**Background**

Our university's small-satellite laboratory needs a 3U CubeSat that carries a fold-out membrane reflectarray antenna for 5.8 GHz, with a cradle to handle and measure it on the ground. Small satellites send little data because their antennas are small. The mission is to open a large, thin antenna in orbit and to downlink through it. We build two satellites a year: an engineering model and a flight model.

**Goals**

- Gain of at least 20 dBi at 5.8 GHz, circularly polarised, in a beam within 30° of the satellite's long axis.
- An open membrane of at least 0.2 m².
- The antenna opens once in orbit on command. On the ground our staff can fold it and arm it again without taking the satellite apart.
- Command link up at 146 MHz and down at 437 MHz.
- A 7.4 V supply for 14 W with all radios on.

**Constraints**

- CubeSat Design Specification, 3U: 100.0 ±0.1 mm across the rails and 340.5 ±0.3 mm long. Rails are at least 8.5 mm wide, with edges rounded 1 mm, and bear over three quarters of the length. Nothing stowed stands more than 6.5 mm beyond them.
- All loads stay cut off from the battery until ejection, and while a remove-before-flight pin is in.
- The folded antenna takes at most 80 mm of the length.
- Satellite mass at most 5 kg.
- Launch presses on the rail ends with up to 1200 N. First natural frequency above 100 Hz.
- Vacuum. The frame averages about -5 °C in orbit; a sunlit membrane may reach 150 °C. The battery cells may be charged only from 0 to 40 °C.
- In the test chamber the open satellite stands on a turntable, its long axis level and 400 mm above the table.
- Cost aim: about €15,000 a satellite for structure, antenna and cradle, without radios, solar cells and battery.

**Design reasoning**

**What the gain and the deployer ask**

The wavelength at 5.8 GHz is 51.7 mm. A perfect aperture for 20 dBi needs 100 × 0.0517² / 4π = 0.021 m². A reflectarray lit from close by wastes much of its area, so I plan for about four times that. The membrane goal of 0.2 m² is larger still, and sets the sheet: 500 mm square.

The load cases are 1200 N along the rails at launch, stowed, and an open sheet that needs only enough pull to lie flat.

**Getting 0.2 m² into 80 mm**

| Option | At the brief's limits | Verdict |
|---|---|---|
| Stiff hinged panels | 0.2 m² is six panels of 100 × 340 mm, for four sides | Two deep on some sides: two 1.6 mm boards need 3.2 mm, and the heads of the solar panels' screws leave 2.9 of the 6.5 mm. Out |
| Folded membrane, booms coiled in their own box | An 18 mm boom layer on top of the 69.5 mm below makes 87.5 mm | Fits only with narrower pleats, so more folds and seams. Out |
| Membrane and booms wound together on one hub | 69.5 mm from the feet to the start of the rails | Chosen |

The sheet is four quarters in a pinwheel round an open middle of 85 mm. Each has ten pleats, at most 40 mm wide, which stand up and wind round a 42 mm long hub. Four doors close round the roll.

**Patches that stand up by themselves**

The patches need about a tenth of a wavelength, 5 mm, over the ground cloth. Foam of that thickness wouldn't fit: over the upper half it fills 0.12 m² × 5 mm = 600 cm³, and the doors enclose less than 400 cm³. Instead, strips of 0.025 mm polyimide stand on short folded legs. Wound up, they lie flat; the taut face cloth pulls them upright. A fold of R1.2 strains the film 0.0125 / 1.2 = 1.0 %. Polyimide also withstands 150 °C.

There are 116 copper patch groups on a 28.3 mm grid, in four kinds that step the phase by a quarter period. The two slots of a group differ by one step, which makes the wave circular. The beam rises 25° over the body, which stands in front of the sheet. The feed lies on the body's top face and lights the upper half. The lower half has only ground cloth: it balances the fold and the pull.

**Opening without a motor**

A geared motor would have to share a 20 mm hub core with the screws, and adds cost for one use. Each boom is a curved spring tape of 420 stainless, 0.08 mm thick, with R14 wings.

- Wound flat on R15: 200,000 × 0.04 / 0.91 × (1/15 + 0.3/14) = 775 MPa, about three fifths of the hardened strip's yield.
- Unwinding torque: 9.4 N mm × 1.05 rad × 1.3 = 13 N mm.
- Straight, it bears an estimated 4 N. The corner spring pulls (20 - 11.5) × 0.058 = 0.5 N.
- Two 2 mm dowels, 10 mm apart in 2.02 mm holes, aim it. Their play moves the outer peg by 0.02 / 10 × 381 = 0.8 mm; with the holes' tolerances I allow 1.3 mm.

Each door has a torsion spring, 8 N mm open and 19 N mm shut. Four separate latches would all have to release. One nylon line round all four doors does it, and either of two 5.5 W heaters melts it. It runs between two bollards and is threaded from outside, so re-arming needs no dismantling.

**Carrying 1200 N past a roll of cloth**

The roll interrupts the rails, so thrust goes from the feet through base plate, hub and rear bulkhead to the side frames. Four spigots on the hub bottom in the bulkhead, each on a ring of 19 mm². With about 2 kN of screw preload and 300 N of thrust, that is 2300 / 19 = 120 MPa, under half the hub's yield of about 275 MPa. The plastic hub cap carries none of it.

The base plate is 3 mm thick at its edge and 8 mm over a boss inside the doors. I estimate 0.4 mm of bending at 1200 N. Each foot floats 0.2 mm in a rebate and is tightened on a surface plate, in line with the finished rails.

**A frame that opens from every side**

A one-piece milled tube would hide the boards. Four loose rails would each need aligning. Two side frames, each with two rails and a 4 mm web in one piece, fix the spacing one way. Four 8 mm bulkheads between them fix it the other way, and two screwed plates close the box. To save mass, windows take 53 g out of each web and a pocket takes 82 g out of the rear bulkhead.

**Materials and processes for two a year**

| Pieces | Material | Process, and what it asks |
|---|---|---|
| Ground and face cloth | fabric, 0.08 and 0.05 mm | laser-cut strips, sewn on 6 mm laps |
| Circuit strips, patches | polyimide, copper foil | cut flat; patches bonded on pilot pins |
| Booms | stainless steel 420 | laser-cut and formed soft, then hardened |
| Root clamps, boom tips | PA12 | printed |
| Hub, side frames, cradle | 6061-T6 | milled; the side frames' windows have rounded corners |
| Base plate, feet, hinges, bulkheads | 7075-T6 | milled; all but the decks and front bulkhead hard anodised |
| Hub cap | acetal | milled |
| Doors | 5052-H32 | laser-cut, countersunk |
| Top and bottom plates, cheeks, keepers | 6061-T6 | laser-cut, drilled |
| Tape antennas | phosphor bronze | laser-cut strip |
| Outer panels, boards | FR4; the feed board needs a low-loss laminate, which isn't in the model yet | circuit-board process |
| Post, nose block | 6063-T6, 6061-T6 | sawn |

At this volume a mould or press tool would swallow the cost aim, so nearly all mechanical pieces suit laser, mill, saw or printer.

**Power, and a battery that must not freeze**

Eight 18650 cells give 8 × 3.7 × 3.3 = 98 Wh, seven hours at 14 W. The frame is too cold for charging, so the cells sit in insulating holders that touch the deck only round their screws. A 3 W heater mat lies between the two rows. It hangs on the charger's inlet and can't drain the battery. A pull pin and three rail-end switches each open a transistor between battery and loads. Radios, camera, torquers, switches, solar cells and fasteners are bought.

**Tapes and cables**

The two command antennas are 0.15 mm strips, wrapped round the body for launch through an R22 groove in each rail. The strain is 0.075 / 22 = 0.34 %. Leads run through notches in the decks. Those to outer boards have a loop, so each is plugged in before its board is screwed down. No cable crosses the sheet.

**Standing in the chamber**

The lower rails lie on a milled channel. A 3 mm pin in each wall stops the satellite both ways, and rubber-padded keepers hold it down. With the satellite's weight at mid-length, 44 mm from the post's middle, and the 0.5 kg channel's at 92 mm, the moment is 40 × 0.044 + 5 × 0.092 = 2.2 N m, about 40 N a screw on a 29 mm square.

**Order of assembly**

1. Sew both cloths and join them through the circuits.
2. Build doors, base plate and hub; add booms, sheet, cap and rear bulkhead.
3. Build the battery deck and board stack; close the side frames round them and the antenna.
4. Fit the plates, align the feet, then plug in and screw on the outer boards.
5. Measure in the cradle, then fold, wind, shut the doors and tension the lines.

For service, once both lines are taken off, the outer boards and plates come off while the membrane stays on its hub.

**Check against the brief**

| Target | Verdict |
|---|---|
| 20 dBi, circular | To be tested. The patched 0.093 m² would give 26 dBi if perfect; I estimate 22 before losses, which may take 2 dB at most and must be worked out before release |
| Beam within 30° | Designed for 25°; to be tested |
| Membrane 0.2 m² | Met: 0.243 m², though only the upper half carries patches |
| Opens on command; re-armed from outside | Access met; opening to be tested |
| 146 and 437 MHz | Quarter-wave strips; tuning to be tested |
| 7.4 V, 14 W | Met: two cells in series; even at 6 V, nearly empty, 14 W draws 2.3 A, under the 3 A fuse |
| Rails and length | Met as drawn: 100 and 340.5 mm; the rails have R1 edges and bear over 263 mm, 77 %. They are 8.5 mm wide, the least allowed, so that size needs a plus tolerance only. Tolerances to be measured |
| 6.5 mm beyond rails | Met as drawn at the tape heaters, 5.2 mm; the wrapped tapes, about 5.6 mm, are to be measured |
| Battery cut-off | Met: four transistors in series, one for the pin and one for each rail-end switch |
| Antenna length 80 mm | Met: 69.5 mm |
| 5 kg | Met: 4.1 kg |
| 1200 N, 100 Hz | To be tested; I estimate 135 Hz |
| Cells charged at 0 to 40 °C | The charger is specified to work only in that range; whether the heater keeps the cells in it is to be tested |
| Membrane at 150 °C | Film suits; the cloth's shrinkage is to be tested |
| Vacuum | Hinges hard anodised, hub vented; to be tested |
| Axis at 400 mm | Met: post 328, channel 22 and half the body 50 mm |
| Cost | Not costed; the pieces must be quoted and summed against €15,000. Served by spring opening, the melted line, foil patches and no moulds |

Two weak spots stay open. The wound pack fills an estimated 70 % of its room, so folding takes care; a trial fold must confirm the room before release. An opening test in gravity doesn't show the opening in orbit, so the booms' torque must also be worked out against the drag of cloth and folds. The corner pull varies by about 8 % between sun and shadow, to 0.53 N at most, against the estimated 4 N that a boom bears.

design.py (build123d, millimetres) builds the pieces and their assembly, and ends with product, the parts list, where each made piece names the folder of its shop programs. Its other words: bodies: what moves as one, the first standing still; joins: how the copies of a body hold; joints: a tree, each at 0 in the pose drawn; stops: copies that meet at the end of a range; couples: gears, screws, belts and cables; springs: their two ends; cables: drawn only; order: each copy with the way it comes from, and how far; show: about six seconds of the product at work; stands: false if it is held, hung or bolted down; mounted: what a wall, door or bench holds; slings: cloth or cord fast to two bodies; limbs: a latch, tab or flap that bends as part of its piece; yearly: how many are made in a year; spec: the ratings, loads, sizes and flows of such a product. Part 1 of 3:

FILE: design.py
"""Origami membrane reflectarray for 5.8 GHz on a 3U satellite, open, in its handling cradle."""

import math
from bisect import bisect
from string import ascii_uppercase as LETTERS

from build123d import *


# Stations run along the satellite, from the sheet toward the free end.
AXIS_HEIGHT = 400

# Metric fasteners; all are set with thread-locking compound, and those that bear on plastic are only drawn snug
SMA = 6.35  # 1/4-36
PITCH = {2: 0.4, 2.5: 0.45, 3: 0.5, 4: 0.7, 5: 0.8, 6: 1, SMA: 0.706}
CLEAR = {2: 2.2, 2.5: 2.7, 3: 3.4, 4: 4.5, 5: 5.5}
CAP_HEAD = {2: 3.8, 2.5: 4.5, 3: 5.5, 4: 7, 5: 8.5}
HEX_KEY = {2: 1.5, 2.5: 2, 3: 2.5, 4: 3, 5: 4}
NUT = {2: (4, 1.6), 3: (5.5, 2.4)}  # across flats, height
FLAT_HEAD = 2.24  # ISO 10642: head across, in thread diameters

# Sheet: four quarters in a pinwheel. In a quarter, u runs out along its diagonal and v across it.
SHEET = 500
CORNER = SHEET / math.sqrt(2)  # centre to corner
ROW = 20  # between rows of patch groups
PLEAT = 2 * ROW
GRID = ROW * math.sqrt(2)  # of the patch groups, along the sheet's edges
CREASE = 1.5 * GRID  # main creases off the centre lines
MIDDLE = 1.5 * ROW  # v of a quarter's middle: across a main crease, v meets 2 * MIDDLE - v
RIDGE = MIDDLE - ROW  # v of the fold that lies over the boom
# Pleat i lies between folds i and i + 1. Two half pleats flank the middle, so that across each main crease ridge meets ridge, and valley meets valley.
FOLDS = sorted([MIDDLE, *[MIDDLE + side * (ROW + n * PLEAT) for side in (-1, 1) for n in range(5)]])
PLEATS = range(len(FOLDS) - 1)
SPINE = 3  # the pleat that holds the corner
CLOTH, FACE_CLOTH = 0.08, 0.05  # plated ripstop and sheer organza; the laser seals their edges against fraying
LAP, CREASE_GAP = 6, 0.6  # each cloth is sewn from pleat-wide strips, with a lapped seam on each fold
FACE_LAP_START = 60  # u from which the face strips lap, so that their ridges pass under the plinth
STRIPS = {"Ground pleat": (0, 1, 2, 3, 4, 6), "Face pleat": (0, 1, 2, 3, 4, 5, 6)}  # the pleats that need a strip of their own shape
SEAM_TAPE, SEAM_LENGTH, ROOT_SEAM_LENGTH = 2 * LAP + CREASE_GAP, 51, 41  # along the main creases, one at the end of each pleat
GROUND_FRONT = 3 * CLOTH  # seam tapes and hub ties lie on the hub's plane, and the strips on two levels before them
LIFT = 5  # patches over the ground cloth: a tenth of the wavelength
FILM, FILM_BEND = 0.025, 1.2  # polyimide, which keeps its folds on the sunlit cloth; a fold is strained 1.0 % when it lies open and when it is shut to R0.6, and springs back from 1.2 %
# A circuit stands on short legs, so that little of the wound pack is folded film: at the valleys, where it is thickest, it fills 70 % of the room inside the hinge leaves.
LEG, LEG_INSET, LEG_REACH, LEG_FOOT = 14, 0.8, 1.4, 4  # its length; from the fold; from the circuit's top; its foot
CIRCUIT_INSET, CIRCUIT_START, CIRCUIT_END, OUTER_CIRCUIT = 3, 27, 309, 24  # from the quarter's edges; u of its ends; the width of the outermost
GROUP, GROUP_SLOT, FOIL = 15, 0.5, 0.05  # a square quartered by two slots; cut from foil and bonded, not etched on the film
PILOT, PILOT_AT = 1, (5, 4)  # two pins through foil and film place each group; each kind has its holes 1 further in, and fits only its own places, the right way round
SLOTS = [(11, GROUP_SLOT), (13, 2.5), (13, 3.5), (13, 6)]  # length and end bar; each delays the wave a quarter period more than the last
WAVELENGTH, BEAM = 51.7, 25  # at 5.8 GHz; the beam rises so many degrees over the body
GROUP_COLUMNS, GROUP_ROWS = range(-7, 10), range(7)
EYELET_U, EYELET_HOLE, EYELET_RIM, EYELET_WALL = 337, 4, 7.5, 0.2
EYELET_PUNCH = EYELET_HOLE + 2 * EYELET_WALL
TIE_WIDTH, TIE_HOLE, TIE_PEG = 3, 1, (385, 7)
TAIL_START, TAIL_SLOPE, TAIL_LAP = 5, 20, 8  # an upper tie's tail: where it leaves the ground cloth, its angle, and its seam on the face cloth
HUB_TIE, HUB_TIE_END, HUB_TIE_RIM = 6, (64, TIE_PEG[1]), 2.5  # its width; it ends on the line about which the spine stands up; cloth round its holes
PEG, PEG_HEAD, PEG_BACK, PEG_FRONT = 2.5, (3.5, 0.8), 1.8, 1.2  # it stands so far behind and before the sheet
PULLER, PULLER_WIRE, PULLER_LENGTH, PULLER_LEG = 3.2, 0.25, 20, 2  # the corner spring: 11.5 free, 0.5 N as fitted, 8 % more or less between sun and shadow
TIE_ANGLE = math.degrees(math.atan2(TIE_PEG[1], TIE_PEG[0] - EYELET_U))
TIE_LENGTH = math.dist(TIE_PEG, (EYELET_U, 0)) + PEG / 2 - PULLER_LENGTH - TIE_HOLE / 2
THREAD, STITCH, HEM = 0.5, 0.35, 1.5  # the edge cord runs this far inside the edge
KNOT, KNOT_INSET = 1.5, 13  # the loop that ends a pleat's stitching: its radius, and how far it stays from the pleat's end

# Booms: spring tape with a flat crown and two curved wings
TAPE, TAPE_CROWN, TAPE_RADIUS, TAPE_WING = 0.08, 3, 14, 30  # 13 N mm as it unwinds; straight, it bears 4 N
BOOM_DEPTH = 16  # of its middle behind the sheet
BOOM_ROOT, BOOM_END = -9, 389
ROOT_PIN, ROOT_PIN_LENGTH, ROOT_PIN_DEPTH, ROOT_PIN_HOLE = 2, 6, 3, 2.02  # two dowels in reamed holes aim each boom, to 1.3 at its peg
ROOT_PINS, ROOT_SCREW = (-6, 4), -1
TIP_LENGTH, TIP_WALL, TIP_PIN = 14, 2, 2
BOOM_WRAP = 680  # degrees round the hub when stowed

# Hub and cap
CORE, HUB_LENGTH = 2 * RIDGE, 42
FLANGE, FLANGE_THICK = 44, 7
DRUM_RADIUS, CLAMP_LENGTH, CLAMP_SEAT = 15, 27, 4  # flattened and wound on this radius, a boom bears 780 MPa, three fifths of its yield
DRUM_OFF = DRUM_RADIUS - CORE / 2  # of each arc's centre from both middle planes of the core
CAP, CAP_CORNER, CAP_THICK = 38, 8, 7
CAP_RECESS, CAP_RECESS_DEPTH, VENT = 24, 3, 3
OUTER_SCREWS, INNER_SCREWS = 23, 12  # squares on the cap
BASE_SCREW_RADIUS, BASE_SCREW_SEAT, BASE_THREAD, CAP_THREAD, ROOT_THREAD = 7.5, 3.3, 8.5, 4.5, 4.8
# Four spigots, milled on the hub and faced in one pass, pass through the cap and bottom in the rear bulkhead; screws and launch thrust press them with 120 MPa.
SPIGOT, SPIGOT_PLAY, SPIGOT_LENGTH, SPIGOT_SEAT, SPIGOT_THREAD = 6.5, 0.1, 8.8, 1.5, 9
SPIGOT_RADIUS, CAP_SCREW_RADIUS = OUTER_SCREWS / math.sqrt(2), INNER_SCREWS / math.sqrt(2)
CAP_HOLES = ((OUTER_SCREWS, SPIGOT + 0.2), (INNER_SCREWS, CLEAR[2.5]))
BASE_PIN, BASE_PIN_LENGTH, BASE_PIN_RADIUS, BASE_PIN_DEPTH = 2, 10, 7, 4  # two dowels clock the base plate to the hub

# Base plate and doors: 100 x 100 x 60 when shut
UNIT_HEIGHT = 60
BASE_THICK, BASE_WAIST, BASE_PAD = 3, 92, 12
BOSS, BOSS_HEIGHT, BOSS_NOTCH = 69, 5, (20, 24)  # inside the doors: 1200 N on the feet bends the plate 0.4, and the body rings at 135 Hz
BASE_FACE = -HUB_LENGTH - BOSS_HEIGHT
BASE_STATION = BASE_FACE - BASE_THICK
FOOT_HEIGHT, LEAD_IN = 6.5, 0.5
# Each foot floats in a rebate until the frame is closed. The satellite is then laid on a surface plate, face by face, and the feet are drawn tight in line with the rails.
FOOT_KEY, FOOT_KEY_CORNER, FOOT_PLAY = 1, 0.8, 0.2  # the rebate's depth and corner; the plate's corners stay that play inside the rails
DOOR_WIDTH, DOOR_THICK, DOOR_INSIDE, DOOR_HEEL = 79, 2, 40.5, 1
DOOR_NOTCH, DOOR_TAB, DOOR_LINE_STEP, DOOR_CORNER = 40, 8, 1.5, 4
DOOR_SCREWS, DOOR_SCREW_RISE = (12, 24), 6.5
DOOR_SWING = 90
KNUCKLE = 2.5  # radius
HINGE_OUT, HINGE_RISE = DOOR_INSIDE - KNUCKLE, KNUCKLE + DOOR_THICK
DOOR_HEIGHT = UNIT_HEIGHT - BASE_THICK - HINGE_RISE  # from the pin
PIN, PIN_LENGTH, FORK_BORE, LEAF_BORE, LEAF_BORE_DEPTH = 3, 50, 3.05, 3.2, 16.5  # the leaves' blind bores shut the pin in, and leave room for their own skew
LEAF_WIDTH, LEAF_LENGTH, LEAF_SLOPE = 18, 9.5, 12
LEAF_AT = sum(DOOR_SCREWS) / 2
FORK_WIDTH, FORK_LENGTH, FORK_SLOPE, FORK_SLOT = 17.6, 13, 20, 10.6
FORK_SCREWS = [(-2.6, -9), (2.6, -9)]
SPRING_WIRE, SPRING_COILS, SPRING_PITCH, SPRING_LEG, SPRING_PRELOAD = 0.6, 12, 0.75, 7, 60  # 8 N mm open, 19 shut
SPRING_RADIUS = KNUCKLE - SPRING_WIRE / 2

# Frame, to the CubeSat Design Specification: 100 across rails of 8.5 with R1 edges, 340.5 long
BODY, RAIL, RAIL_EDGE, LENGTH = 100, 8.5, 1, 340.5
HALF, BETWEEN_RAILS = BODY / 2, BODY - 2 * RAIL
RAIL_START, RAIL_END = 13, BASE_STATION - FOOT_HEIGHT + LENGTH
WEB, PLATE, DECK = 4, 4, 8
FRONT = RAIL_END - 8  # where webs and plates end
PLATE_WIDTH = BETWEEN_RAILS - 0.4
DECK_A, DECK_B = 84, 146
DECKS = (RAIL_START, DECK_A, DECK_B, FRONT - DECK)  # rear faces of the four bulkheads
DECK_WIDTH, DECK_HEIGHT, DECK_NOTCH, MILL_CORNER = BODY - 2 * WEB, BODY - 2 * PLATE, 40.5, 2.5
WEB_SCREW, PLATE_SCREW, EDGE_THREAD = 28, 18, 8
WEB_SCREWS = [(s + DECK / 2, y) for s in DECKS for y in (-WEB_SCREW, WEB_SCREW)]
PLATE_SCREWS = [(s + DECK / 2, y) for s in DECKS for y in (-PLATE_SCREW, PLATE_SCREW)]
WEB_WINDOWS, WEB_WINDOW_WIDTH = [(112, 141), (170, 204), (216, 258)], 48
RAIL_HOLES, RAIL_HOLE, RAIL_HOLE_DEPTH = (133, 150, 184, 201, 218, 240), 2.5, 3
PLUNGER, PLUNGER_LENGTH, PLUNGER_TIP, PLUNGER_TRAVEL = 5, 16, 2.4, 2
PLUNGER_BORE, PLUNGER_LUG = 20, (0.3, 1.2, 4)
LUG_SLOT, LUG_SLOT_STATION, LUG_SLOT_DEPTH, LEAD_OFF = (12, 5), RAIL_END - 23, 6.5, 44.5  # a switch's lead is soldered on through this slot once it is screwed home
LEAD_HOLE, SLEEVE, SLEEVE_BORE = 3.2, 3.5, 1.6  # rubber, squeezed into the camera lead's hole
RAIL_LINES = (RAIL / 2 - HALF, HALF - RAIL / 2)
SIDE_WAY, TOP_WAY = (39, 40), (41, 24)  # harness notches in the decks: from the axis, wide
PLINTH_STATION, PLINTH_FLOOR, REAR_POCKET = SPIGOT_LENGTH - SPIGOT_SEAT, 6, 62  # the spigots carry the thrust; the plinth stands clear of the cap
PLINTH = RAIL_START - PLINTH_STATION
FRONT_WINDOW, FRONT_WINDOW_AT = (36, 40), (-8, 0)

# Solar panels, feed and what else sits outside
BOARD, CELL_THICK = 1.6, 0.4
PANEL_START, PANEL_END = 108, 283
SIDE_CELL, SIDE_CROP, SIDE_CELLS = (50, 81), (18, 12), (143, 197, 257)
PANEL_SCREWS = [(s, y) for s in (122, 235) for y in (-38, 38)]
PANEL_SOCKET = (119, 8)  # on its back
UNDER_SHIFT = -62  # the panel on the underside lies behind the tape antennas, and sees the sun only out of the cradle
UNDER_WINDOW, UNDER_WINDOW_AT = (30, 42), (64, 3)  # for its socket and converter
TAB, TAB_FOOT, TAB_LAP, TAB_THICK, END_TABS = 10, 1.8, 1, 0.05, (-24, 0, 24)  # from a cell's front contact down to a pad on the board
END_CELL, END_CROP, END_CELLS = (40, 80), (11, 11), [(-21.2, 9), (21.2, -3)]
END_NOTCH, END_SCREWS, END_SOCKET = (41.3, 39), (87, 70), (-14, 16)
END_LINK = [(2, 38.5), (8, 41), (34, 40), (38.5, 38.7)]
ACCESS_AT, ACCESS, ACCESS_FRAME = (-20, -38.5), (27, 9, 3), (36, 12, 1)
ACCESS_PINS = [(x, y) for x in range(-4, 5, 2) for y in (-1, 1)]
FEED, FEED_STATION = (104, 56), 194
FEED_SCREWS = [(FEED_STATION + x, y) for x in (-47, 0, 47) for y in (-24, 24)]
FEED_SOCKET, FEED_MONITOR, FEED_SLOT = (155, 0), (147, 15), (20, 8)
CAMERA_AT, CAMERA, CAMERA_SCREWS, CAMERA_LEAD = (180, -35), (24, 11, 4.5), (-5, 2), 8
PULL_PIN_AT, PULL_PIN_BUSH, PULL_PIN_BORE, PULL_PIN_DEPTH = (70, -8), 6, 3.5, 10

# Release: a nylon line runs from one bollard round the doors' tabs, through two heaters and over a leaf spring, to the other. All of it is threaded from outside.
LINE, LINE_STATION = 0.5, 8.6  # it lies in a nick in each tab
BOLLARD, BOLLARD_AT, BOLLARD_THREAD, WASHER = (3.5, 3), (10, 10.3), 5.5, (5, 0.3)  # sleeve; off the middle and station, in the lower door's notch
RELEASE_BOARD, RELEASE_START = (55, 36), 7  # on the top plate; its end reaches into the upper door's notch
RELEASE_SCREWS = [(s, y) for s in (26, 58) for y in (-14, 14)]
RELEASE_SLOT, RELEASE_SOCKET = (40, 16), 47  # in the top plate, for the leaf and for the socket on the board's back
LINE_SPRING, LINE_SPRING_ROOT, LINE_SPRING_BEND = (6, 24, 12, 0.3), 31.3, (6.4, 2)  # foot, arm, width, thickness; its root's station; angle and radius there
LINE_SPRING_HOLES, LINE_SWITCH, LINE_SWITCH_HEIGHT = [(-2.5, -3.5), (-2.5, 3.5)], 18.5, 1.9  # from that root
LINE_SPRING_SCREWS = [(LINE_SPRING_ROOT - x, y) for x, y in LINE_SPRING_HOLES]
HEATER, HEATERS, LINE_RISE = (2.2, 6, 0.5), (-13, 13), 6  # coil across, long, and its legs' thickness; they hang under the board

# Tape antennas: for launch they are wrapped round the body, in a lane between the cells and through a groove in each rail
LANE, LANE_WIDTH = 227, 8
WRAP_RADIUS, PLATE_NOTCH = 22, 37.5  # the grooves' floor lies 1.9 to 8.5 under the rails' faces, and strains a tape 0.34 %
WRAP_FLAT = HALF + BOARD - WRAP_RADIUS  # the tapes lie on the boards to this far from their middle
WHIP, WHIP_WIDTH, WHIP_ROOT, WHIP_HOLES, WHIP_FLAT = 0.15, 6, 7, (6, 11), 0.5
# As tied up on the ground: the straight length, then the radius and angle of each curl, with a short flat after it
LONG_WHIP = (50, (20, 107), (70, 76), (30, 78), (20, 65), (43, 55), (24, 130), (41, 45), (24, 150), (48, 25), (25, 60))  # 488 long: a quarter wave at 146 MHz
SHORT_WHIP = (69, (23, 335))  # 161 beyond the rail: a quarter wave at 437 MHz
LONG_SWING, SHORT_SWING = 150, 210  # until the end points straight out
BEAD, BEAD_EYE, BEAD_SETBACK = (6, 2), 0.8, 4.5  # long and high; its middle from the strip's end
ANTENNA_BOARD, ANTENNA_BOARD_AT = (40, 2 * WRAP_FLAT), (242, 0)  # on the bottom plate
ANTENNA_SCREWS = [(s, y) for s in (238, 258) for y in (-25.5, 25.5)]
ANTENNA_WINDOW, ANTENNA_WINDOW_AT, ANTENNA_JACK, CUTTER_SOCKET = (32, 42), (239, 0), (249, 16), 246  # on its back
CUTTERS, CUTTER_RISE = [(234.5, -7), (234.5, 7)], 2.5  # two heaters beside the lane

ROD_SQUARE, ROD_LENGTH, ROD_HOLE, SPACER, FIRST_SPACER, STACK_SPACER = 70, 130, 3.2, 6, 10, 20
STACK_BOARD = (80, 84)
POWER, COMPUTER, ATTITUDE, RADIO = (DECK_B + DECK + FIRST_SPACER + n * (BOARD + STACK_SPACER) for n in range(4))
RADIO_CASE, RADIO_JACKS, RADIO_JACK = (80, 80, 22), [(-7, -14), (7, -14)], (4, 3)  # MMCX, on its lid
TRANSMITTER, TRANSMITTER_SCREWS, TRANSMITTER_JACK = (64, 64, 25), 54, (0, -15)  # SMA, on its lid
SMA_JACK, SMA_GRIP, SMA_NUT, SMA_ELBOW, SMA_TAIL = 9.5, 4.5, (8, 8), 6.5, (3, 10)
CELL, CELL_LENGTH, CELL_PITCH, CELL_LAYER = 18.4, 65, 19.6, 22  # IEC 18650, over its sleeve
CELL_HOLDER, CELL_BORE, CELL_LEAD_IN, BATTERY_SCREWS, HOLDER_THREAD = (91, 10), 18.8, 0.3, (48, 84), 9
HOLDER_FOOT, HOLDER_RELIEF = 1, (82, 12)  # a holder touches the deck only round its screws, so that the cells keep their warmth
BATTERY = DECK_A + DECK + HOLDER_FOOT
MAT, MAT_STATION = (30, 70, 4), BATTERY + CELL_LAYER  # the battery's heater, squeezed between the two rows of cells
STRAP, STRAP_LENGTH, STRAP_WIDTH = 0.2, 66, 8
PROTECTION = (58, 40, 4)
TORQUER, TORQUER_SCREWS, TORQUER_THREAD, TORQUER_OFF = (56, 12), 46, 10, 26
TORQUERS = [((0, TORQUER_OFF), 0), ((TORQUER_OFF, -10), 90)]  # under the front bulkhead: middle, heading
LONG_TORQUER = (52, -TORQUER_OFF)  # on the bottom plate
SOCKET_RADIUS, SOCKET_RISE, CHANNEL = 31, 13, (43, 44.5)
RIGHT, TOP, LEFT, UNDER = range(4)
SOCKETS = {  # board: {what plugs in: (side, lane)}
    POWER: {"battery": (RIGHT, -16), "right panel": (RIGHT, -8), "bus": (RIGHT, 0), "left panel": (LEFT, -8), "end panel": (LEFT, -16),
            "under panel": (UNDER, -8), "pull pin": (TOP, 8), "upper switch": (TOP, 15), "left switch": (UNDER, -15), "right switch": (UNDER, 15),
            "battery heater": (TOP, -8)},
    COMPUTER: {"bus": (RIGHT, 0), "transmitter": (RIGHT, 8), "release": (LEFT, 0), "attitude": (LEFT, 8), "radio": (LEFT, 16), "camera": (TOP, 22),
               "cutter": (UNDER, -2)},
    ATTITUDE: {"attitude": (LEFT, 8), "x torquer": (TOP, 0), "y torquer": (RIGHT, -10), "z torquer": (UNDER, 8)},
}

# Handling cradle and post
CRADLE_START, CRADLE_STEP, CRADLE_END = 24, 272, 300
CRADLE_DEPTH, CRADLE_NOSE, CRADLE_WALL, CRADLE_FLOOR = 22, 13, 8, 4
CRADLE_NOTCH = (16, 2.5)  # the tape antennas' way over the walls
CRADLE_PLAY, CRADLE_REBATE = 0.2, (1.5, 4)  # the cheeks guide the rails in with this play; the walls' inner edges keep 2 clear of the under panel
CRADLE_WIDTH = BODY + 2 * CRADLE_PLAY
CRADLE_PIN, CRADLE_PIN_LENGTH, CRADLE_PIN_RISE, CRADLE_PIN_AT = 3, 10, 3, (62, 46.5)  # one in each wall enters the rail, and stops it both ways
RAIL_PIN_HOLE = (CRADLE_PIN + 0.2, CRADLE_PIN_RISE + 0.5)
NOSE_BLOCK, NOSE_BLOCK_STATION, NOSE_SCREW, NOSE_THREAD = (8, 21, 20), 295, 5, 7
CHEEK_START, CHEEK_END, CHEEK_THICK, CHEEK_DROP = 29, 95, 6, 76
CHEEK_MIDDLE = (CHEEK_START + CHEEK_END) / 2
CHEEK_SCREWS = [(CHEEK_MIDDLE + x, down) for x in (-18, 18) for down in (55, 64)]
KEEPER, KEEPER_SCREWS, KEEPER_THREAD = (14, 4), (-24, 24), 7
PAD, PAD_AT, PAD_SQUEEZE = (48, 5, 2), -7, 0.4  # rubber between keeper and rail, about 450 N each
CHEEK_RISE = HALF + PAD[2] - PAD_SQUEEZE
POST, POST_STATION, POST_SCREWS, POST_THREAD = 40, 70, 29, 12
POST_SLOT = [(-4, 20), (-4, 16), (-10, 16), (-10, 14), (-4, 8), (4, 8), (10, 14), (10, 16), (4, 16), (4, 20)]  # 8 mm slot
POST_LENGTH = AXIS_HEIGHT - HALF - CRADLE_DEPTH
COUPLER, COUPLER_AT, COAX = (8, 38), (CRADLE_WIDTH / 2 + CHEEK_THICK, 18, 106), 5
CABLE_BOOT, BOOT_STEP = (8, 6), 25  # black, under the lower plug: its two diameters, and the length of each
BOOT, BAND, BAND_TAIL, POST_BAND = 19, 0.2, 26, (155, 38)  # adhesive tape takes the test cable's weight; on the post: from the floor, wide
TIE_OFF = (15, POST_BAND[0] + POST_BAND[1] / 2 - AXIS_HEIGHT, POST_STATION + POST / 2 + BAND + THREAD / 2)

UP, DOWN = (Align.CENTER, Align.CENTER, Align.MIN), (Align.CENTER, Align.CENTER, Align.MAX)


def square(x, y=None):
    """The corners of a hole pattern."""
    return [(i * x / 2, j * (y or x) / 2) for i, j in ((1, 1), (-1, 1), (-1, -1), (1, -1))]


def tapped(d, depth):
    """A blind thread with its tap drill three pitches deeper."""
    Hole(d / 2, depth)
    Hole((d - PITCH[d]) / 2, depth + 3 * PITCH[d])


def countersunk(d):
    CounterSinkHole(CLEAR[d] / 2, FLAT_HEAD * d / 2, counter_sink_angle=90)


def facing(point, way):
    """The place of a hole or screw whose mouth looks that way."""
    return Plane(origin=point, z_dir=way).location


# ---------------------------------------------------------------- sheet

def strip(v0, v1, inset, start=0, end=CORNER):
    """The part of a quarter between two lines along its diagonal."""
    with BuildSketch() as sketch:
        with Locations((CORNER / 2, MIDDLE)):
            Rectangle(SHEET / 2 + CREASE - 2 * inset, SHEET / 2 - CREASE - 2 * inset, rotation=-45)
        with Locations((start, v0)):
            Rectangle(end - start, v1 - v0, align=Align.MIN, mode=Mode.INTERSECT)
    return sketch.sketch


def make_pleat(i, thick, lap_start=0):
    with BuildPart() as pleat:
        extrude(strip(FOLDS[i], FOLDS[i + 1], CREASE_GAP / 2), thick)
        extrude(strip(FOLDS[i] - LAP / 2, FOLDS[i + 1] + LAP / 2, CREASE_GAP / 2, lap_start), thick)
        if i == SPINE:
            with Locations((EYELET_U, 0)):
                Hole(EYELET_PUNCH / 2)
    return pleat.part


def make_seam_tape(length, thick):
    with BuildPart() as tape:
        Box(SEAM_TAPE, length, thick, align=UP)
    return tape.part


def make_hub_tie():
    """From under the cap, round a spigot, to the spine's root. The sheet is open between the main creases, and hangs on these four alone, so that no pleat is held down."""
    (_, post), (_, screw) = CAP_HOLES
    with BuildPart() as tie:
        with BuildSketch():
            SlotCenterPoint(((SPIGOT_RADIUS + HUB_TIE_END[0]) / 2, HUB_TIE_END[1] / 2), (SPIGOT_RADIUS, 0), HUB_TIE)
            SlotCenterPoint(((SPIGOT_RADIUS + CAP_SCREW_RADIUS) / 2, 0), (SPIGOT_RADIUS, 0), screw + 2 * HUB_TIE_RIM)
            with Locations((SPIGOT_RADIUS, 0)):
                Circle(post / 2 + HUB_TIE_RIM)
                Circle(post / 2, mode=Mode.SUBTRACT)
            with Locations((CAP_SCREW_RADIUS, 0)):
                Circle(screw / 2, mode=Mode.SUBTRACT)
        extrude(amount=CLOTH)
    return tie.part


def patch_kind(x, y):
    """The longer the wave's way from the feed to the beam's front, the less a patch delays it."""
    path = math.dist((x, y, LIFT), (0, HALF + BOARD, FEED_STATION)) - y * math.sin(math.radians(BEAM))
    return -round(len(SLOTS) * path / WAVELENGTH) % len(SLOTS)


def patch_groups(n):
    """Quarter, pleat and place in the quarter of each group of one kind: a square grid above the level creases, less the corners and the root.
    In both quarters the groups are turned the same way."""
    spots = [((c + 0.5) * GRID - CREASE, (r + 0.5) * GRID + CREASE) for r in GROUP_ROWS for c in GROUP_COLUMNS]
    groups = [(0, (x + y) / math.sqrt(2), (y - x) / math.sqrt(2)) if x > -CREASE else (1, (y - x) / math.sqrt(2), -(x + y) / math.sqrt(2))
              for x, y in spots if patch_kind(x, y) == n]
    return [(k, bisect(FOLDS, v) - 1, Pos(u, v) * Rot(0, 0, -90 * k)) for k, u, v in groups if CIRCUIT_START < u - GROUP / 2 and u + GROUP / 2 < CIRCUIT_END]


def pilots(n):
    """The two holes of a group of kind n."""
    return [Pos(side * (PILOT_AT[0] - n), side * PILOT_AT[1]) for side in (-1, 1)]


def circuit_edges(i):
    """v of a circuit's two rows of legs, each with the way that it faces."""
    low, high = FOLDS[i] + LEG_INSET, FOLDS[i + 1] - LEG_INSET
    return (high - OUTER_CIRCUIT if i == PLEATS[0] else low, -1), (low + OUTER_CIRCUIT if i == PLEATS[-1] else high, 1)


def circuit_end(i):
    return CIRCUIT_END if i == SPINE else CORNER


def circuit_top(k, i):
    with BuildSketch() as top:
        add(strip(*[v - side * LEG_REACH for v, side in circuit_edges(i)], CIRCUIT_INSET, CIRCUIT_START, circuit_end(i)))
        for n in range(len(SLOTS)):
            with Locations(*[place * pilot for *where, place in patch_groups(n) if where == [k, i] for pilot in pilots(n)]):
                Circle(PILOT / 2, mode=Mode.SUBTRACT)
    return top.sketch


def leg_places(i):
    """A leg at each end of both edges, and others about a pleat's width apart between them; y looks outward."""
    places = []
    for v, side in circuit_edges(i):
        edge, inset = v - side * LEG_REACH, CIRCUIT_INSET * math.sqrt(2)
        start, end = max(abs(edge - 2 * MIDDLE) + inset, CIRCUIT_START), min(CORNER - abs(edge) - inset, circuit_end(i))
        span = end - start - LEG - 2
        gaps = round(span / PLEAT)
        places += [Pos((start + end) / 2 + (n - gaps / 2) * span / max(gaps, 1), v) * Rot(0, 0, 90 - 90 * side) for n in range(gaps + 1)]
    return places


def make_circuit(k, i):
    """A strip of film on two rows of legs. Once its folds are set, it is pinned flat for the patches and the face cloth, and its feet are then bonded to the ground cloth with silicone.
    Wrapping lays it over; its folds and the pull of the face cloth stand it up."""
    with BuildPart() as leg:
        with BuildSketch(Plane.YZ):
            with Locations((-LEG_FOOT, LIFT / 2)):
                RectangleRounded(2 * LEG_FOOT, LIFT, FILM_BEND + FILM)
                RectangleRounded(2 * (LEG_FOOT - FILM), LIFT - 2 * FILM, FILM_BEND, mode=Mode.SUBTRACT)
                Rectangle(LEG_FOOT, LIFT, align=(Align.MIN, Align.CENTER), mode=Mode.INTERSECT)
            with Locations((-LEG_REACH, LIFT)):
                Rectangle(LEG_FOOT, LIFT / 2, align=Align.MAX, mode=Mode.SUBTRACT)
        extrude(amount=LEG / 2, both=True)
    with BuildPart() as circuit:
        with BuildSketch(Plane.XY.offset(LIFT - FILM)):
            add(circuit_top(k, i))
        extrude(amount=FILM)
        with Locations(*leg_places(i)):
            add(leg.part)
    return circuit.part


def make_patch_group(n):
    """Its two slots are a quarter period apart, which turns the feed's upright polarisation into a circular one."""
    with BuildPart() as group:
        with BuildSketch():
            Rectangle(GROUP, GROUP)
            for turn, (length, bar) in ((0, SLOTS[n]), (90, SLOTS[(n + 1) % len(SLOTS)])):
                Rectangle(length, GROUP_SLOT, rotation=turn, mode=Mode.SUBTRACT)
                with PolarLocations((length - GROUP_SLOT) / 2, 2, turn):
                    Rectangle(GROUP_SLOT, bar, mode=Mode.SUBTRACT)
            with Locations(*pilots(n)):
                Circle(PILOT / 2, mode=Mode.SUBTRACT)
        extrude(amount=FOIL)
    return group.part


def tie_outline():
    with BuildSketch() as sketch:
        SlotCenterPoint((TIE_LENGTH / 2, 0), (TIE_LENGTH, 0), TIE_WIDTH)
        Circle(EYELET_RIM / 2)
        Circle(EYELET_PUNCH / 2, mode=Mode.SUBTRACT)
        with Locations((TIE_LENGTH, 0)):
            Circle(TIE_HOLE / 2 + TIE_WIDTH / 2)
            Circle(TIE_HOLE / 2, mode=Mode.SUBTRACT)
    return sketch.sketch


def make_corner_tie(tail=False):
    """Aramid webbing from the eyelet to the corner spring; its end is tied to the spring's eye. In the upper corners a tail rises from the eyelet, and draws the face cloth taut."""
    rise = LIFT + FOIL
    top = TAIL_START + rise / math.tan(math.radians(TAIL_SLOPE))
    under = [(-(EYELET_PUNCH + EYELET_RIM) / 4, 0), (-TAIL_START, 0), (-top, rise), (-top - TAIL_LAP, rise)]
    with BuildPart() as tie:
        extrude(tie_outline(), CLOTH)
        if tail:
            with BuildSketch(Plane.XZ):
                Polygon(*under, *[(x, z + CLOTH) for x, z in under[::-1]], align=None)
            extrude(amount=TIE_WIDTH / 2, both=True)
    return tie.part


def make_corner_spring():
    radius = (PULLER - PULLER_WIRE) / 2
    eye = PULLER_LENGTH / 2 - radius + PULLER_WIRE / 2
    coils = eye - PULLER_LEG
    with BuildPart() as spring:
        Cylinder(PULLER / 2, 2 * coils, rotation=(0, 90, 0))
        Cylinder(PULLER / 2 - PULLER_WIRE, 2 * coils, rotation=(0, 90, 0), mode=Mode.SUBTRACT)
        for plane in (Plane.XY, Plane(origin=(0, 0, 0), x_dir=(-1, 0, 0), z_dir=(0, 1, 0))):
            with BuildSketch(plane):
                with Locations((eye - PULLER_LEG, 0)):
                    SlotCenterToCenter(2 * PULLER_LEG, PULLER)
                    SlotCenterToCenter(2 * PULLER_LEG, PULLER - 2 * PULLER_WIRE, mode=Mode.SUBTRACT)
                Rectangle(2 * coils, 2 * PULLER, mode=Mode.SUBTRACT)
            extrude(amount=PULLER_WIRE / 2, both=True)
    return spring.part


def make_eyelet():
    """As set: a domed rim in front, the tube rolled over behind two layers of cloth."""
    wide = (EYELET_RIM - EYELET_HOLE) / 4
    with BuildPart() as eyelet:
        with BuildSketch(Plane.XZ):
            with Locations((EYELET_HOLE / 2 + wide, 0)):
                Ellipse(wide, 1)
                Ellipse(wide, 2 * EYELET_WALL)
            with Locations((0, -CLOTH)):
                Rectangle(2 * EYELET_RIM, 2 * CLOTH, mode=Mode.SUBTRACT)
            with Locations((0, -2 * CLOTH - EYELET_WALL)):
                Rectangle(2 * EYELET_RIM, 2, align=(Align.CENTER, Align.MAX), mode=Mode.SUBTRACT)
            with Locations((EYELET_HOLE / 2, -2 * CLOTH - EYELET_WALL)):
                Rectangle(EYELET_WALL, 2 * CLOTH + 2 * EYELET_WALL, align=Align.MIN)
                Rectangle(2 * wide, EYELET_WALL, align=Align.MIN)
        revolve(axis=Axis.Z)
    return eyelet.part


# ---------------------------------------------------------------- booms and hub
# A boom's pieces: x runs out along it, y away from the sheet, z out of the hub's face.

def tape_hollow(radius):
    """All that lies inside the tape's section, to a face of that radius."""
    with BuildSketch(Plane.YZ) as sketch:
        with Locations((0, TAPE + TAPE_RADIUS)):
            SlotCenterToCenter(TAPE_CROWN, 2 * radius)
    return sketch.sketch


def make_boom():
    reach = 2 * TAPE_RADIUS
    edge = (TAPE_CROWN / 2 + reach * math.sin(math.radians(TAPE_WING)), TAPE + TAPE_RADIUS - reach * math.cos(math.radians(TAPE_WING)))
    with BuildPart() as boom:
        with BuildSketch(Plane.YZ.offset(BOOM_ROOT)):
            with Locations((0, TAPE + TAPE_RADIUS)):
                SlotCenterToCenter(TAPE_CROWN, 2 * (TAPE_RADIUS + TAPE))
                SlotCenterToCenter(TAPE_CROWN, 2 * TAPE_RADIUS, mode=Mode.SUBTRACT)
            Polygon((-edge[0], edge[1]), edge, (TAPE_CROWN / 2, TAPE + TAPE_RADIUS), (-TAPE_CROWN / 2, TAPE + TAPE_RADIUS), align=None, mode=Mode.INTERSECT)
        extrude(amount=BOOM_END - BOOM_ROOT)
        with Locations((ROOT_SCREW, 0), (BOOM_END - TIP_LENGTH / 2, 0)):
            Hole(CLEAR[2] / 2)
        with Locations(*[(x, 0) for x in ROOT_PINS]):
            Hole(ROOT_PIN_HOLE / 2)
    return boom.part


def drum_arc(depth):
    """The part of the winding drum that stands over one face of the core."""
    with BuildSketch(Plane.XZ.offset(depth)) as sketch:
        with Locations((DRUM_OFF, -DRUM_OFF)):
            Circle(DRUM_RADIUS)
        with Locations((DRUM_OFF, 0)):
            Rectangle(CLAMP_LENGTH, DRUM_RADIUS, align=(Align.CENTER, Align.MIN), mode=Mode.INTERSECT)
    return sketch.sketch


def make_root_clamp():
    """The boom before winds over its back; its rib presses the tape's crown onto the core, and leaves the wings free to flatten."""
    near, far = FLANGE_THICK + 0.2 - BOOM_DEPTH, HUB_LENGTH - 0.2 - BOOM_DEPTH
    top = DRUM_RADIUS - DRUM_OFF
    with BuildPart() as clamp:
        drum = extrude(drum_arc(-near), near - far)
        Box(2 * CLAMP_LENGTH, -2 * near + 1, 2 * 2, mode=Mode.SUBTRACT)
        add(drum & extrude(tape_hollow(TAPE_RADIUS), CLAMP_LENGTH, both=True, mode=Mode.PRIVATE))
        with Locations((ROOT_SCREW, 0, top)):
            CounterBoreHole(CLEAR[2] / 2 + 0.1, CAP_HEAD[2] / 2 + 0.3, top - CLAMP_SEAT)
        with Locations(*[(x, 0) for x in ROOT_PINS]):
            Hole(ROOT_PIN / 2 + 0.15)
    return clamp.part


def make_boom_tip():
    """Bonded and pinned to the tape's crown; the corner spring is hooked under the head of its peg."""
    x, out, shelf = BOOM_END - TIP_LENGTH / 2, TIE_PEG[1] - RIDGE, BOOM_DEPTH - PEG_BACK
    with BuildPart() as tip:
        with BuildSketch(Plane.XY):
            with Locations((x, 0)):
                RectangleRounded(TIP_LENGTH, 2 * TAPE_CROWN, 1)
            with Locations((TIE_PEG[0], -shelf)):
                Rectangle(2 * PEG, shelf, align=(Align.CENTER, Align.MIN))
        extrude(amount=-TIP_WALL)
        with BuildSketch(Plane.XZ.offset(shelf)):
            with Locations((TIE_PEG[0], out)):
                Circle(PEG)
                Rectangle(2 * PEG, -out, align=(Align.CENTER, Align.MIN))
        extrude(amount=-TIP_WALL)
        with Locations(facing((TIE_PEG[0], -BOOM_DEPTH - PEG_FRONT, out), (0, -1, 0))):
            Cylinder(PEG / 2, PEG_BACK + PEG_FRONT, align=DOWN)
            Cylinder(PEG_HEAD[0] / 2, PEG_HEAD[1], align=UP)
        with Locations((x, 0)):
            Cylinder(TIP_PIN / 2, 1, align=UP)
    return tip.part


def root_places(*along):
    """Under the booms' roots, on the core's four faces."""
    return [Rot(0, 0, 90 * k) * facing((x, CORE / 2, -BOOM_DEPTH), (0, 1, 0)) for k in range(4) for x in along]


def core_outline():
    """A square whose corners fall away on the drum's arcs, under the booms as they wind."""
    end = math.sqrt(DRUM_RADIUS ** 2 - (CORE / 2 - DRUM_OFF) ** 2) - DRUM_OFF
    with BuildSketch() as sketch:
        with BuildLine():
            for k in range(4):
                start, tangent, corner = ((Rot(0, 0, 90 * k) * Pos(p)).position for p in ((-end, CORE / 2), (DRUM_OFF, CORE / 2), (CORE / 2, end)))
                TangentArc(tangent, corner, tangent=Line(start, tangent) % 1)
        make_face()
    return sketch.sketch


def make_hub():
    with BuildPart() as hub:
        Cylinder(FLANGE / 2, FLANGE_THICK, align=DOWN)
        extrude(core_outline(), HUB_LENGTH, dir=(0, 0, -1))
        with PolarLocations(SPIGOT_RADIUS, 4):
            Cylinder((SPIGOT - SPIGOT_PLAY) / 2, SPIGOT_LENGTH, align=UP)
        chamfer(hub.edges().group_by(Axis.Z)[-1], 0.2)
        with Locations((0, 0, SPIGOT_LENGTH)), PolarLocations(SPIGOT_RADIUS, 4):
            tapped(3, SPIGOT_THREAD)
        Hole(VENT / 2, FLANGE_THICK)
        with PolarLocations(CAP_SCREW_RADIUS, 4):
            tapped(2.5, CAP_THREAD)
        with Locations(Plane.XY.offset(-HUB_LENGTH).location * Rot(180, 0, 0)):
            with PolarLocations(BASE_SCREW_RADIUS, 4, 45):
                tapped(3, BASE_THREAD)
            with PolarLocations(BASE_PIN_RADIUS, 2):
                Hole(BASE_PIN / 2, BASE_PIN_DEPTH + 0.5)
                Hole(BASE_PIN / 2 - 0.1, BASE_PIN_DEPTH + 1.5)
        with Locations(*root_places(ROOT_SCREW)):
            tapped(2, ROOT_THREAD)
        with Locations(*root_places(*ROOT_PINS)):
            Hole(ROOT_PIN / 2, ROOT_PIN_DEPTH + 0.5)
            Hole(ROOT_PIN / 2 - 0.05, ROOT_PIN_DEPTH + 1)
    return hub.part


def make_hub_cap():
    with BuildPart() as cap:
        with BuildSketch() as plan:
            Rectangle(CAP, CAP)
            chamfer(plan.vertices(), CAP_CORNER)
        extrude(amount=CAP_THICK)
        with Locations((0, 0, CAP_THICK)):
            CounterBoreHole(VENT / 2, CAP_RECESS / 2, CAP_RECESS_DEPTH)
        for side, d in CAP_HOLES:
            with Locations(*square(side)):
                Hole(d / 2)
    return cap.part


# ---------------------------------------------------------------- base plate and doors
# A door's pieces: x runs along the pin, y outward, z toward the body; the door stands open.

def fork_screw_points():
    return [(Rot(0, 0, 90 * k) * Pos(x, HINGE_OUT + y)).position for k in range(4) for x, y in FORK_SCREWS]


def base_outline():
    with BuildSketch() as plan:
        Rectangle(BASE_WAIST, BASE_WAIST)
        with Locations(*square(BODY - 2 * FOOT_PLAY - BASE_PAD)):
            RectangleRounded(BASE_PAD, BASE_PAD, RAIL_EDGE)
        fillet([v for v in plan.vertices() if abs(max(abs(v.X), abs(v.Y)) - BASE_WAIST / 2) < 0.01], MILL_CORNER)
    return plan.sketch


def boss_outline():
    """Notched for the hinge forks."""
    width, start = BOSS_NOTCH
    with BuildSketch() as plan:
        RectangleRounded(BOSS, BOSS, MILL_CORNER)
        with PolarLocations(start + BOSS / 2, 4):
            RectangleRounded(BOSS, width, MILL_CORNER, mode=Mode.SUBTRACT)
    return plan.sketch


def make_base_plate():
    with BuildPart() as plate:
        extrude(base_outline(), BASE_THICK)
        chamfer(plate.edges().group_by(Axis.Z)[-1], LEAD_IN)
        extrude(boss_outline(), BASE_THICK + BOSS_HEIGHT)
        with BuildSketch():
            with Locations(*square(BODY)):
                RectangleRounded(2 * (RAIL + FOOT_PLAY), 2 * (RAIL + FOOT_PLAY), FOOT_KEY_CORNER)
        extrude(amount=FOOT_KEY, mode=Mode.SUBTRACT)
        with Locations(*square(BODY - RAIL)):
            Hole(CLEAR[3] / 2)
        with Locations(*fork_screw_points()):
            Hole(2 / 2)
        with PolarLocations(BASE_PIN_RADIUS, 2, 45):
            Hole(BASE_PIN / 2)
        with Locations(Rot(180, 0, 0)), PolarLocations(BASE_SCREW_RADIUS, 4):
            CounterBoreHole(CLEAR[3] / 2, 6 / 2, BASE_SCREW_SEAT)
    return plate.part


def make_rail_foot():
    with BuildPart() as foot:
        with BuildSketch():
            RectangleRounded(RAIL, RAIL, RAIL_EDGE)
        extrude(amount=FOOT_HEIGHT + FOOT_KEY)
        chamfer(foot.edges().group_by(Axis.Z)[0], LEAD_IN)
        Hole(3 / 2)
    return foot.part


def door_outline():
    with BuildSketch() as sketch:
        with Locations((0, DOOR_HEEL)):
            Rectangle(DOOR_WIDTH, DOOR_HEIGHT - DOOR_HEEL, align=(Align.CENTER, Align.MIN))
        with Locations((0, DOOR_HEIGHT)):
            Rectangle(DOOR_NOTCH, 2 * DOOR_TAB, mode=Mode.SUBTRACT)
            with GridLocations(DOOR_WIDTH, 1, 2, 1):  # the hold-down line runs in these steps
                Rectangle(2 * DOOR_LINE_STEP, 2 * DOOR_TAB, mode=Mode.SUBTRACT)
        with Locations((0, DOOR_HEEL)), GridLocations(DOOR_WIDTH, 1, 2, 1):
            Rectangle(2 * DOOR_CORNER, 2 * DOOR_CORNER, mode=Mode.SUBTRACT)
        Rectangle(FORK_WIDTH + 1.4, 2 * (KNUCKLE + 0.5), mode=Mode.SUBTRACT)
        fillet(sketch.vertices(), 0.6)
        with Locations((0, LINE_STATION - BASE_FACE - HINGE_RISE)), GridLocations(DOOR_WIDTH - 2 * DOOR_LINE_STEP, 1, 2, 1):
            Circle(LINE, mode=Mode.SUBTRACT)
    return sketch.sketch


def door_screw_points():
    return [(way * x, DOOR_SCREW_RISE) for way in (-1, 1) for x in DOOR_SCREWS]


def make_door():
    with BuildPart() as door:
        extrude(door_outline(), DOOR_THICK)
        with Locations(*[facing((*p, 0), (0, 0, -1)) for p in door_screw_points()]):
            countersunk(2)
    return door.part


def knuckle_wedge(length, slope, foot):
    """A knuckle with a tail that tapers away along +y, or along -y if length is negative."""
    way, a = math.copysign(1, length), math.radians(slope)
    top = [(length, KNUCKLE / math.cos(a) - abs(length) * math.tan(a)), (way * KNUCKLE * math.sin(a), KNUCKLE * math.cos(a)), (0, 0)]
    heel = [(-way * KNUCKLE, 0), (-way * KNUCKLE, -foot)] if foot > KNUCKLE else [(0, -foot)]
    with BuildSketch(Plane.YZ) as sketch:
        Circle(KNUCKLE)
        Polygon(*[*heel, (length, -foot), *top][::int(way)], align=None)
    return sketch.sketch


def make_hinge_leaf(hand):
    """Its bore is blind toward +x, or toward -x if hand is -1."""
    with BuildPart() as leaf:
        extrude(knuckle_wedge(LEAF_LENGTH, LEAF_SLOPE, KNUCKLE), LEAF_WIDTH / 2, both=True)
        with Locations(facing((-hand * LEAF_WIDTH / 2, 0, 0), (-hand, 0, 0))):
            Hole(LEAF_BORE / 2, LEAF_BORE_DEPTH)
        with Locations(*[(x - LEAF_AT, DOOR_SCREW_RISE) for x in DOOR_SCREWS]):
            Hole(2 / 2)
    return leaf.part


def make_hinge_fork():
    with BuildPart() as fork:
        extrude(knuckle_wedge(-FORK_LENGTH, FORK_SLOPE, HINGE_RISE), FORK_WIDTH / 2, both=True)
        with Locations(Plane.YZ):
            Hole(FORK_BORE / 2)
        with Locations((0, 0, -KNUCKLE)):
            Box(FORK_SLOT, 3 * FORK_LENGTH, 3 * KNUCKLE, align=UP, mode=Mode.SUBTRACT)
        with Locations(*FORK_SCREWS):
            Hole(CLEAR[2] / 2)
    return fork.part


def make_door_spring():
    """One leg lies on the fork's floor and one on the door; shutting the door winds it tighter."""
    half = SPRING_COILS * SPRING_PITCH / 2
    start, end = Vector(-half, 0, -SPRING_RADIUS), Vector(half, 0, -SPRING_RADIUS)
    turn = Plane((-half, 0, 0), x_dir=(0, 0, -1), z_dir=(1, 0, 0)) * Helix(SPRING_PITCH, SPRING_PITCH, SPRING_RADIUS).edge()
    leg = Vector(0, SPRING_LEG, 0)
    path = Wire([Edge.make_line(start - leg, start), *[Pos(n * SPRING_PITCH, 0, 0) * turn for n in range(SPRING_COILS)], Edge.make_line(end, end + leg)])
    with BuildPart() as spring:
        with BuildSketch(Plane(start - leg, z_dir=leg)):
            Circle(SPRING_WIRE / 2)
        sweep(path=path, is_frenet=True)
    return spring.part


# ---------------------------------------------------------------- frame
# Pieces on a long face: x is the station, z points outward, and z = 0 is the plane of the rails.

def rail_hole_places():
    return [facing((s, -HALF, -RAIL / 2), (0, -1, 0)) for s in RAIL_HOLES]

def rail_pin_places():
    """In both rails, so that one frame serves on either side."""
    return [facing((CRADLE_PIN_AT[0], side * HALF, CRADLE_PIN_AT[1] - HALF), (0, side, 0)) for side in (-1, 1)]


def frame_outline():
    """A side frame from outside: the rails run on past the web."""
    with BuildSketch() as sketch:
        with Locations((RAIL_START, 0)):
            Rectangle(RAIL_END - RAIL_START, BODY, align=(Align.MIN, Align.CENTER))
        with Locations((FRONT, 0)):
            RectangleRounded(RAIL_END, BETWEEN_RAILS, MILL_CORNER, align=(Align.MIN, Align.CENTER), mode=Mode.SUBTRACT)
    return sketch.sketch


def lug_slots():
    with BuildSketch(Plane.XY.offset(-RAIL)) as sketch:
        with Locations(*[(LUG_SLOT_STATION, y) for y in RAIL_LINES]):
            SlotOverall(*LUG_SLOT)
    return sketch.sketch


def lane_notches(start):
    """Where the wrapped tapes dip into a plate or panel, from so far off its middle."""
    with BuildSketch() as sketch:
        with Locations(*[(LANE, side * (start + HALF / 2)) for side in (-1, 1)]):
            RectangleRounded(LANE_WIDTH, HALF, 1)
    return sketch.sketch


def make_side_frame():
    """Two rails and the web between them."""
    with BuildPart() as frame:
        with BuildSketch(Plane.YZ.offset(RAIL_START)) as rails:
            with GridLocations(BODY - RAIL, 1, 2, 1):
                Rectangle(RAIL, RAIL, align=(Align.CENTER, Align.MAX))
            fillet([v for v in rails.vertices() if abs(v.X) > HALF - 0.01 and v.Y > -0.01], RAIL_EDGE)
        extrude(amount=RAIL_END - RAIL_START)
        with BuildSketch():
            add(frame_outline())
            Rectangle(2 * RAIL_END, BETWEEN_RAILS, mode=Mode.INTERSECT)
            for start, end in WEB_WINDOWS:
                with Locations(((start + end) / 2, 0)):
                    RectangleRounded(end - start, WEB_WINDOW_WIDTH, 6, mode=Mode.SUBTRACT)
        extrude(amount=-WEB)
        with BuildSketch(Plane.YZ.offset(LANE)):  # the tape antennas' grooves
            Rectangle(BODY + 2, 2 * RAIL + 2)
            with Locations((0, BOARD - WRAP_RADIUS)):
                SlotCenterToCenter(2 * WRAP_FLAT, 2 * WRAP_RADIUS, mode=Mode.SUBTRACT)
        extrude(amount=LANE_WIDTH / 2, both=True, mode=Mode.SUBTRACT)
        with Locations(*WEB_SCREWS):
            countersunk(3)
        with Locations(*PANEL_SCREWS):
            Hole(2 / 2)
        with Locations(*rail_hole_places()):
            Hole(RAIL_HOLE / 2, RAIL_HOLE_DEPTH)
        with Locations(*rail_pin_places()):
            Hole(RAIL_PIN_HOLE[0] / 2, RAIL_PIN_HOLE[1])
        for y in RAIL_LINES:  # a switch or spring plunger in each rail's end, and the way of its lead
            with Locations(facing((RAIL_END, y, -RAIL / 2), (1, 0, 0))):
                Hole(PLUNGER / 2, PLUNGER_LENGTH + 1.5)
                Hole((PLUNGER - PITCH[PLUNGER]) / 2, PLUNGER_BORE)
        extrude(lug_slots(), LUG_SLOT_DEPTH, mode=Mode.SUBTRACT)
    return frame.part


def plate_outline(*windows):
    """The top or bottom plate, with windows (middle, size)."""
    with BuildSketch() as sketch:
        with Locations((RAIL_START, 0)):
            Rectangle(FRONT - RAIL_START, PLATE_WIDTH, align=(Align.MIN, Align.CENTER))
        for middle, size in windows:
            with Locations(middle):
                RectangleRounded(*size, 2, mode=Mode.SUBTRACT)
        add(lane_notches(PLATE_NOTCH), mode=Mode.SUBTRACT)
    return sketch.sketch


def top_outline():
    return plate_outline(((FEED_SOCKET[0] - 2, FEED_SOCKET[1]), FEED_SLOT), ((RAIL_START, 0), (2 * RELEASE_SLOT[0], RELEASE_SLOT[1])))


def bottom_outline():
    return plate_outline((UNDER_WINDOW_AT, UNDER_WINDOW), (ANTENNA_WINDOW_AT, ANTENNA_WINDOW))


CAMERA_HOLES = [(CAMERA_AT[0] + x, CAMERA_AT[1]) for x in CAMERA_SCREWS]
CAMERA_LEAD_AT = (CAMERA_AT[0] + CAMERA_LEAD, CAMERA_AT[1])
UNDER_SCREWS = [(s + UNDER_SHIFT, y) for s, y in PANEL_SCREWS]
LONG_TORQUER_SCREWS = [(LONG_TORQUER[0] + x, LONG_TORQUER[1]) for x in (-TORQUER_SCREWS / 2, TORQUER_SCREWS / 2)]
FRONT_TORQUER_SCREWS = [(Pos(at) * Rot(0, 0, heading) * Pos(x, 0)).position for at, heading in TORQUERS for x in (-TORQUER_SCREWS / 2, TORQUER_SCREWS / 2)]
WHIP_SCREWS = [(LANE, side * (WHIP_ROOT + x)) for side in (-1, 1) for x in WHIP_HOLES]


def make_top_plate():
    with BuildPart() as plate:
        extrude(top_outline(), -PLATE)
        with Locations(*PLATE_SCREWS):
            countersunk(3)
        with Locations(*FEED_SCREWS, *CAMERA_HOLES, *RELEASE_SCREWS):
            Hole(2 / 2)
        with Locations(CAMERA_LEAD_AT):
            Hole(LEAD_HOLE / 2)
        with Locations(PULL_PIN_AT):
            Hole(PULL_PIN_BUSH / 2)
    return plate.part


def make_bottom_plate():
    with BuildPart() as plate:
        extrude(bottom_outline(), -PLATE)
        with Locations(*PLATE_SCREWS, *LONG_TORQUER_SCREWS):
            countersunk(3)
        with Locations(*UNDER_SCREWS, *ANTENNA_SCREWS):
            Hole(2 / 2)
    return plate.part


def deck_outline(ways=False):
    """A bulkhead's edge: notched for the rails, and for the harness if that passes."""
    with BuildSketch() as sketch:
        Rectangle(DECK_WIDTH, DECK_HEIGHT)
        with Locations(*square(2 * DECK_NOTCH + 20)):
            RectangleRounded(20, 20, MILL_CORNER, mode=Mode.SUBTRACT)
        for (radius, width), start in ((SIDE_WAY, 0), (TOP_WAY, 90)) if ways else ():
            with PolarLocations(radius + 10, 2, start):
                RectangleRounded(20, width, MILL_CORNER, mode=Mode.SUBTRACT)
    return sketch.sketch


def edge_screw_places():
    sides = [facing((way * DECK_WIDTH / 2, y, DECK / 2), (way, 0, 0)) for way in (-1, 1) for y in (-WEB_SCREW, WEB_SCREW)]
    return sides + [facing((x, way * DECK_HEIGHT / 2, DECK / 2), (0, way, 0)) for way in (-1, 1) for x in (-PLATE_SCREW, PLATE_SCREW)]


DECK_SCREWS = square(ROD_SQUARE) + square(TRANSMITTER_SCREWS)


def make_deck():
    """One carries the battery and the transmitter, the other the stack of boards."""
    with BuildPart() as deck:
        extrude(deck_outline(ways=True), DECK)
        with Locations(*edge_screw_places()):
            tapped(3, EDGE_THREAD)
        with Locations(*DECK_SCREWS):
            Hole(3 / 2)
        with Locations(*square(*BATTERY_SCREWS)):
            Hole(CLEAR[3] / 2)
    return deck.part


def bollard_places():
    return [facing((side * BOLLARD_AT[0], -DOOR_INSIDE, BOLLARD_AT[1] - RAIL_START), (0, -1, 0)) for side in (-1, 1)]


def make_rear_bulkhead():
    """The hub's spigots are screwed into seats in its plinth, and the doors' tabs shut on the plinth's sides."""
    with BuildPart() as bulkhead:
        extrude(deck_outline(), DECK)
        with BuildSketch():
            RectangleRounded(2 * DOOR_INSIDE, 2 * DOOR_INSIDE, 3)
        extrude(amount=-PLINTH)
        with BuildSketch(Plane.XY.offset(PLINTH_FLOOR - PLINTH)):
            RectangleRounded(REAR_POCKET, REAR_POCKET, 6)
        extrude(amount=2 * DECK, mode=Mode.SUBTRACT)
        with Locations(*edge_screw_places()):
            tapped(3, EDGE_THREAD)
        with Locations(*bollard_places()):
            tapped(2, BOLLARD_THREAD)
        with Locations(*[facing((x, y, -PLINTH), (0, 0, -1)) for x, y in square(OUTER_SCREWS)]):
            CounterBoreHole(CLEAR[3] / 2, SPIGOT / 2, SPIGOT_SEAT)
        Hole(VENT / 2)
    return bulkhead.part


def make_front_bulkhead():
    with BuildPart() as bulkhead:
        extrude(deck_outline(), DECK)
        with BuildSketch():
            with Locations(FRONT_WINDOW_AT):
                RectangleRounded(*FRONT_WINDOW, 6)
        extrude(amount=DECK, mode=Mode.SUBTRACT)
        with Locations(*edge_screw_places()):
            tapped(3, EDGE_THREAD)
        with Locations(*square(ROD_SQUARE)):  # steady the stack's rods
            Hole(ROD_HOLE / 2)
        with Locations(*square(*END_SCREWS)):
            Hole(2 / 2)
        with Locations(*[(p.X, p.Y, DECK) for p in FRONT_TORQUER_SCREWS]):
            countersunk(3)
    return bulkhead.part


CELL_SEATS = [((n - 1.5) * CELL_PITCH, (row + 0.5) * CELL_LAYER) for row in range(2) for n in range(4)]


def holder_screw_places():
    return [facing((way * BATTERY_SCREWS[1] / 2, -HOLDER_FOOT, CELL_HOLDER[1] / 2), (0, -1, 0)) for way in (-1, 1)]


def make_cell_holder():
    """Two of these insulators stand on the deck; the sleeved cells are bonded into them with silicone."""
    length, thick = CELL_HOLDER
    with BuildPart() as holder:
        with BuildSketch():
            with Locations((0, -HOLDER_FOOT)):
                RectangleRounded(length, 2 * CELL_LAYER + HOLDER_FOOT, 1, align=(Align.CENTER, Align.MIN))
            SlotOverall(*HOLDER_RELIEF, align=(Align.CENTER, Align.MAX), mode=Mode.SUBTRACT)
            with Locations(*CELL_SEATS):
                Circle(CELL_BORE / 2, mode=Mode.SUBTRACT)
        extrude(amount=thick)
        chamfer([edge for edge in holder.edges().filter_by(GeomType.CIRCLE) if edge.radius > CELL / 2], CELL_LEAD_IN)
        with Locations(*holder_screw_places()):
            tapped(3, HOLDER_THREAD)
    return holder.part


def make_cell_strap(rows):
    """Strip that is sold nickel-plated, spot-welded to the ends of one row of cells, or of both rows."""
    with BuildPart() as strap:
        with BuildSketch():
            RectangleRounded(STRAP_LENGTH, STRAP_WIDTH + (rows - 1) * CELL_LAYER, 2)
        extrude(amount=STRAP)
    return strap.part


def make_line_spring():
    """A flat leaf, sprung over the switch that reports the release, which it presses with 5 N. The taut line, in a nick in each edge, draws it just off."""
    (foot, arm, width, thick), (angle, radius) = LINE_SPRING, LINE_SPRING_BEND
    with BuildPart() as spring:
        Box(foot, width, thick, align=(Align.MAX, Align.CENTER, Align.MIN))
        revolve(spring.faces().sort_by(Axis.X)[-1], Axis((0, 0, radius + thick), (0, -1, 0)), angle)
        extrude(spring.faces().sort_by(Axis.X)[-1], arm)
        with Locations(*[(*p, thick) for p in LINE_SPRING_HOLES]):
            Hole(CLEAR[2] / 2, 2 * thick)
        with Locations((LINE_SPRING_ROOT - LINE_STATION, 0)), GridLocations(1, width, 1, 2):
            Hole(LINE)
    return spring.part


# ---------------------------------------------------------------- boards

def make_board(size, holes, d, middle=(0, 0)):
    with BuildPart() as board:
        with BuildSketch():
            with Locations(middle):
                RectangleRounded(*size, 1)
            with Locations(*holes):
                Circle(d / 2, mode=Mode.SUBTRACT)
        extrude(amount=BOARD)
    return board.part


def make_stack_board():
    return make_board(STACK_BOARD, square(ROD_SQUARE), ROD_HOLE)


def make_release_board():
    return make_board(RELEASE_BOARD, RELEASE_SCREWS + LINE_SPRING_SCREWS, CLEAR[2], (RELEASE_START + RELEASE_BOARD[0] / 2, 0))


def make_feed_board():
    return make_board(FEED, FEED_SCREWS, CLEAR[2], (FEED_STATION, 0))


def make_side_panel():
    with BuildPart() as panel:
        add(make_board((PANEL_END - PANEL_START, BETWEEN_RAILS), PANEL_SCREWS, CLEAR[2], ((PANEL_START + PANEL_END) / 2, 0)))
        extrude(lane_notches(WRAP_FLAT), BOARD, mode=Mode.SUBTRACT)
    return panel.part
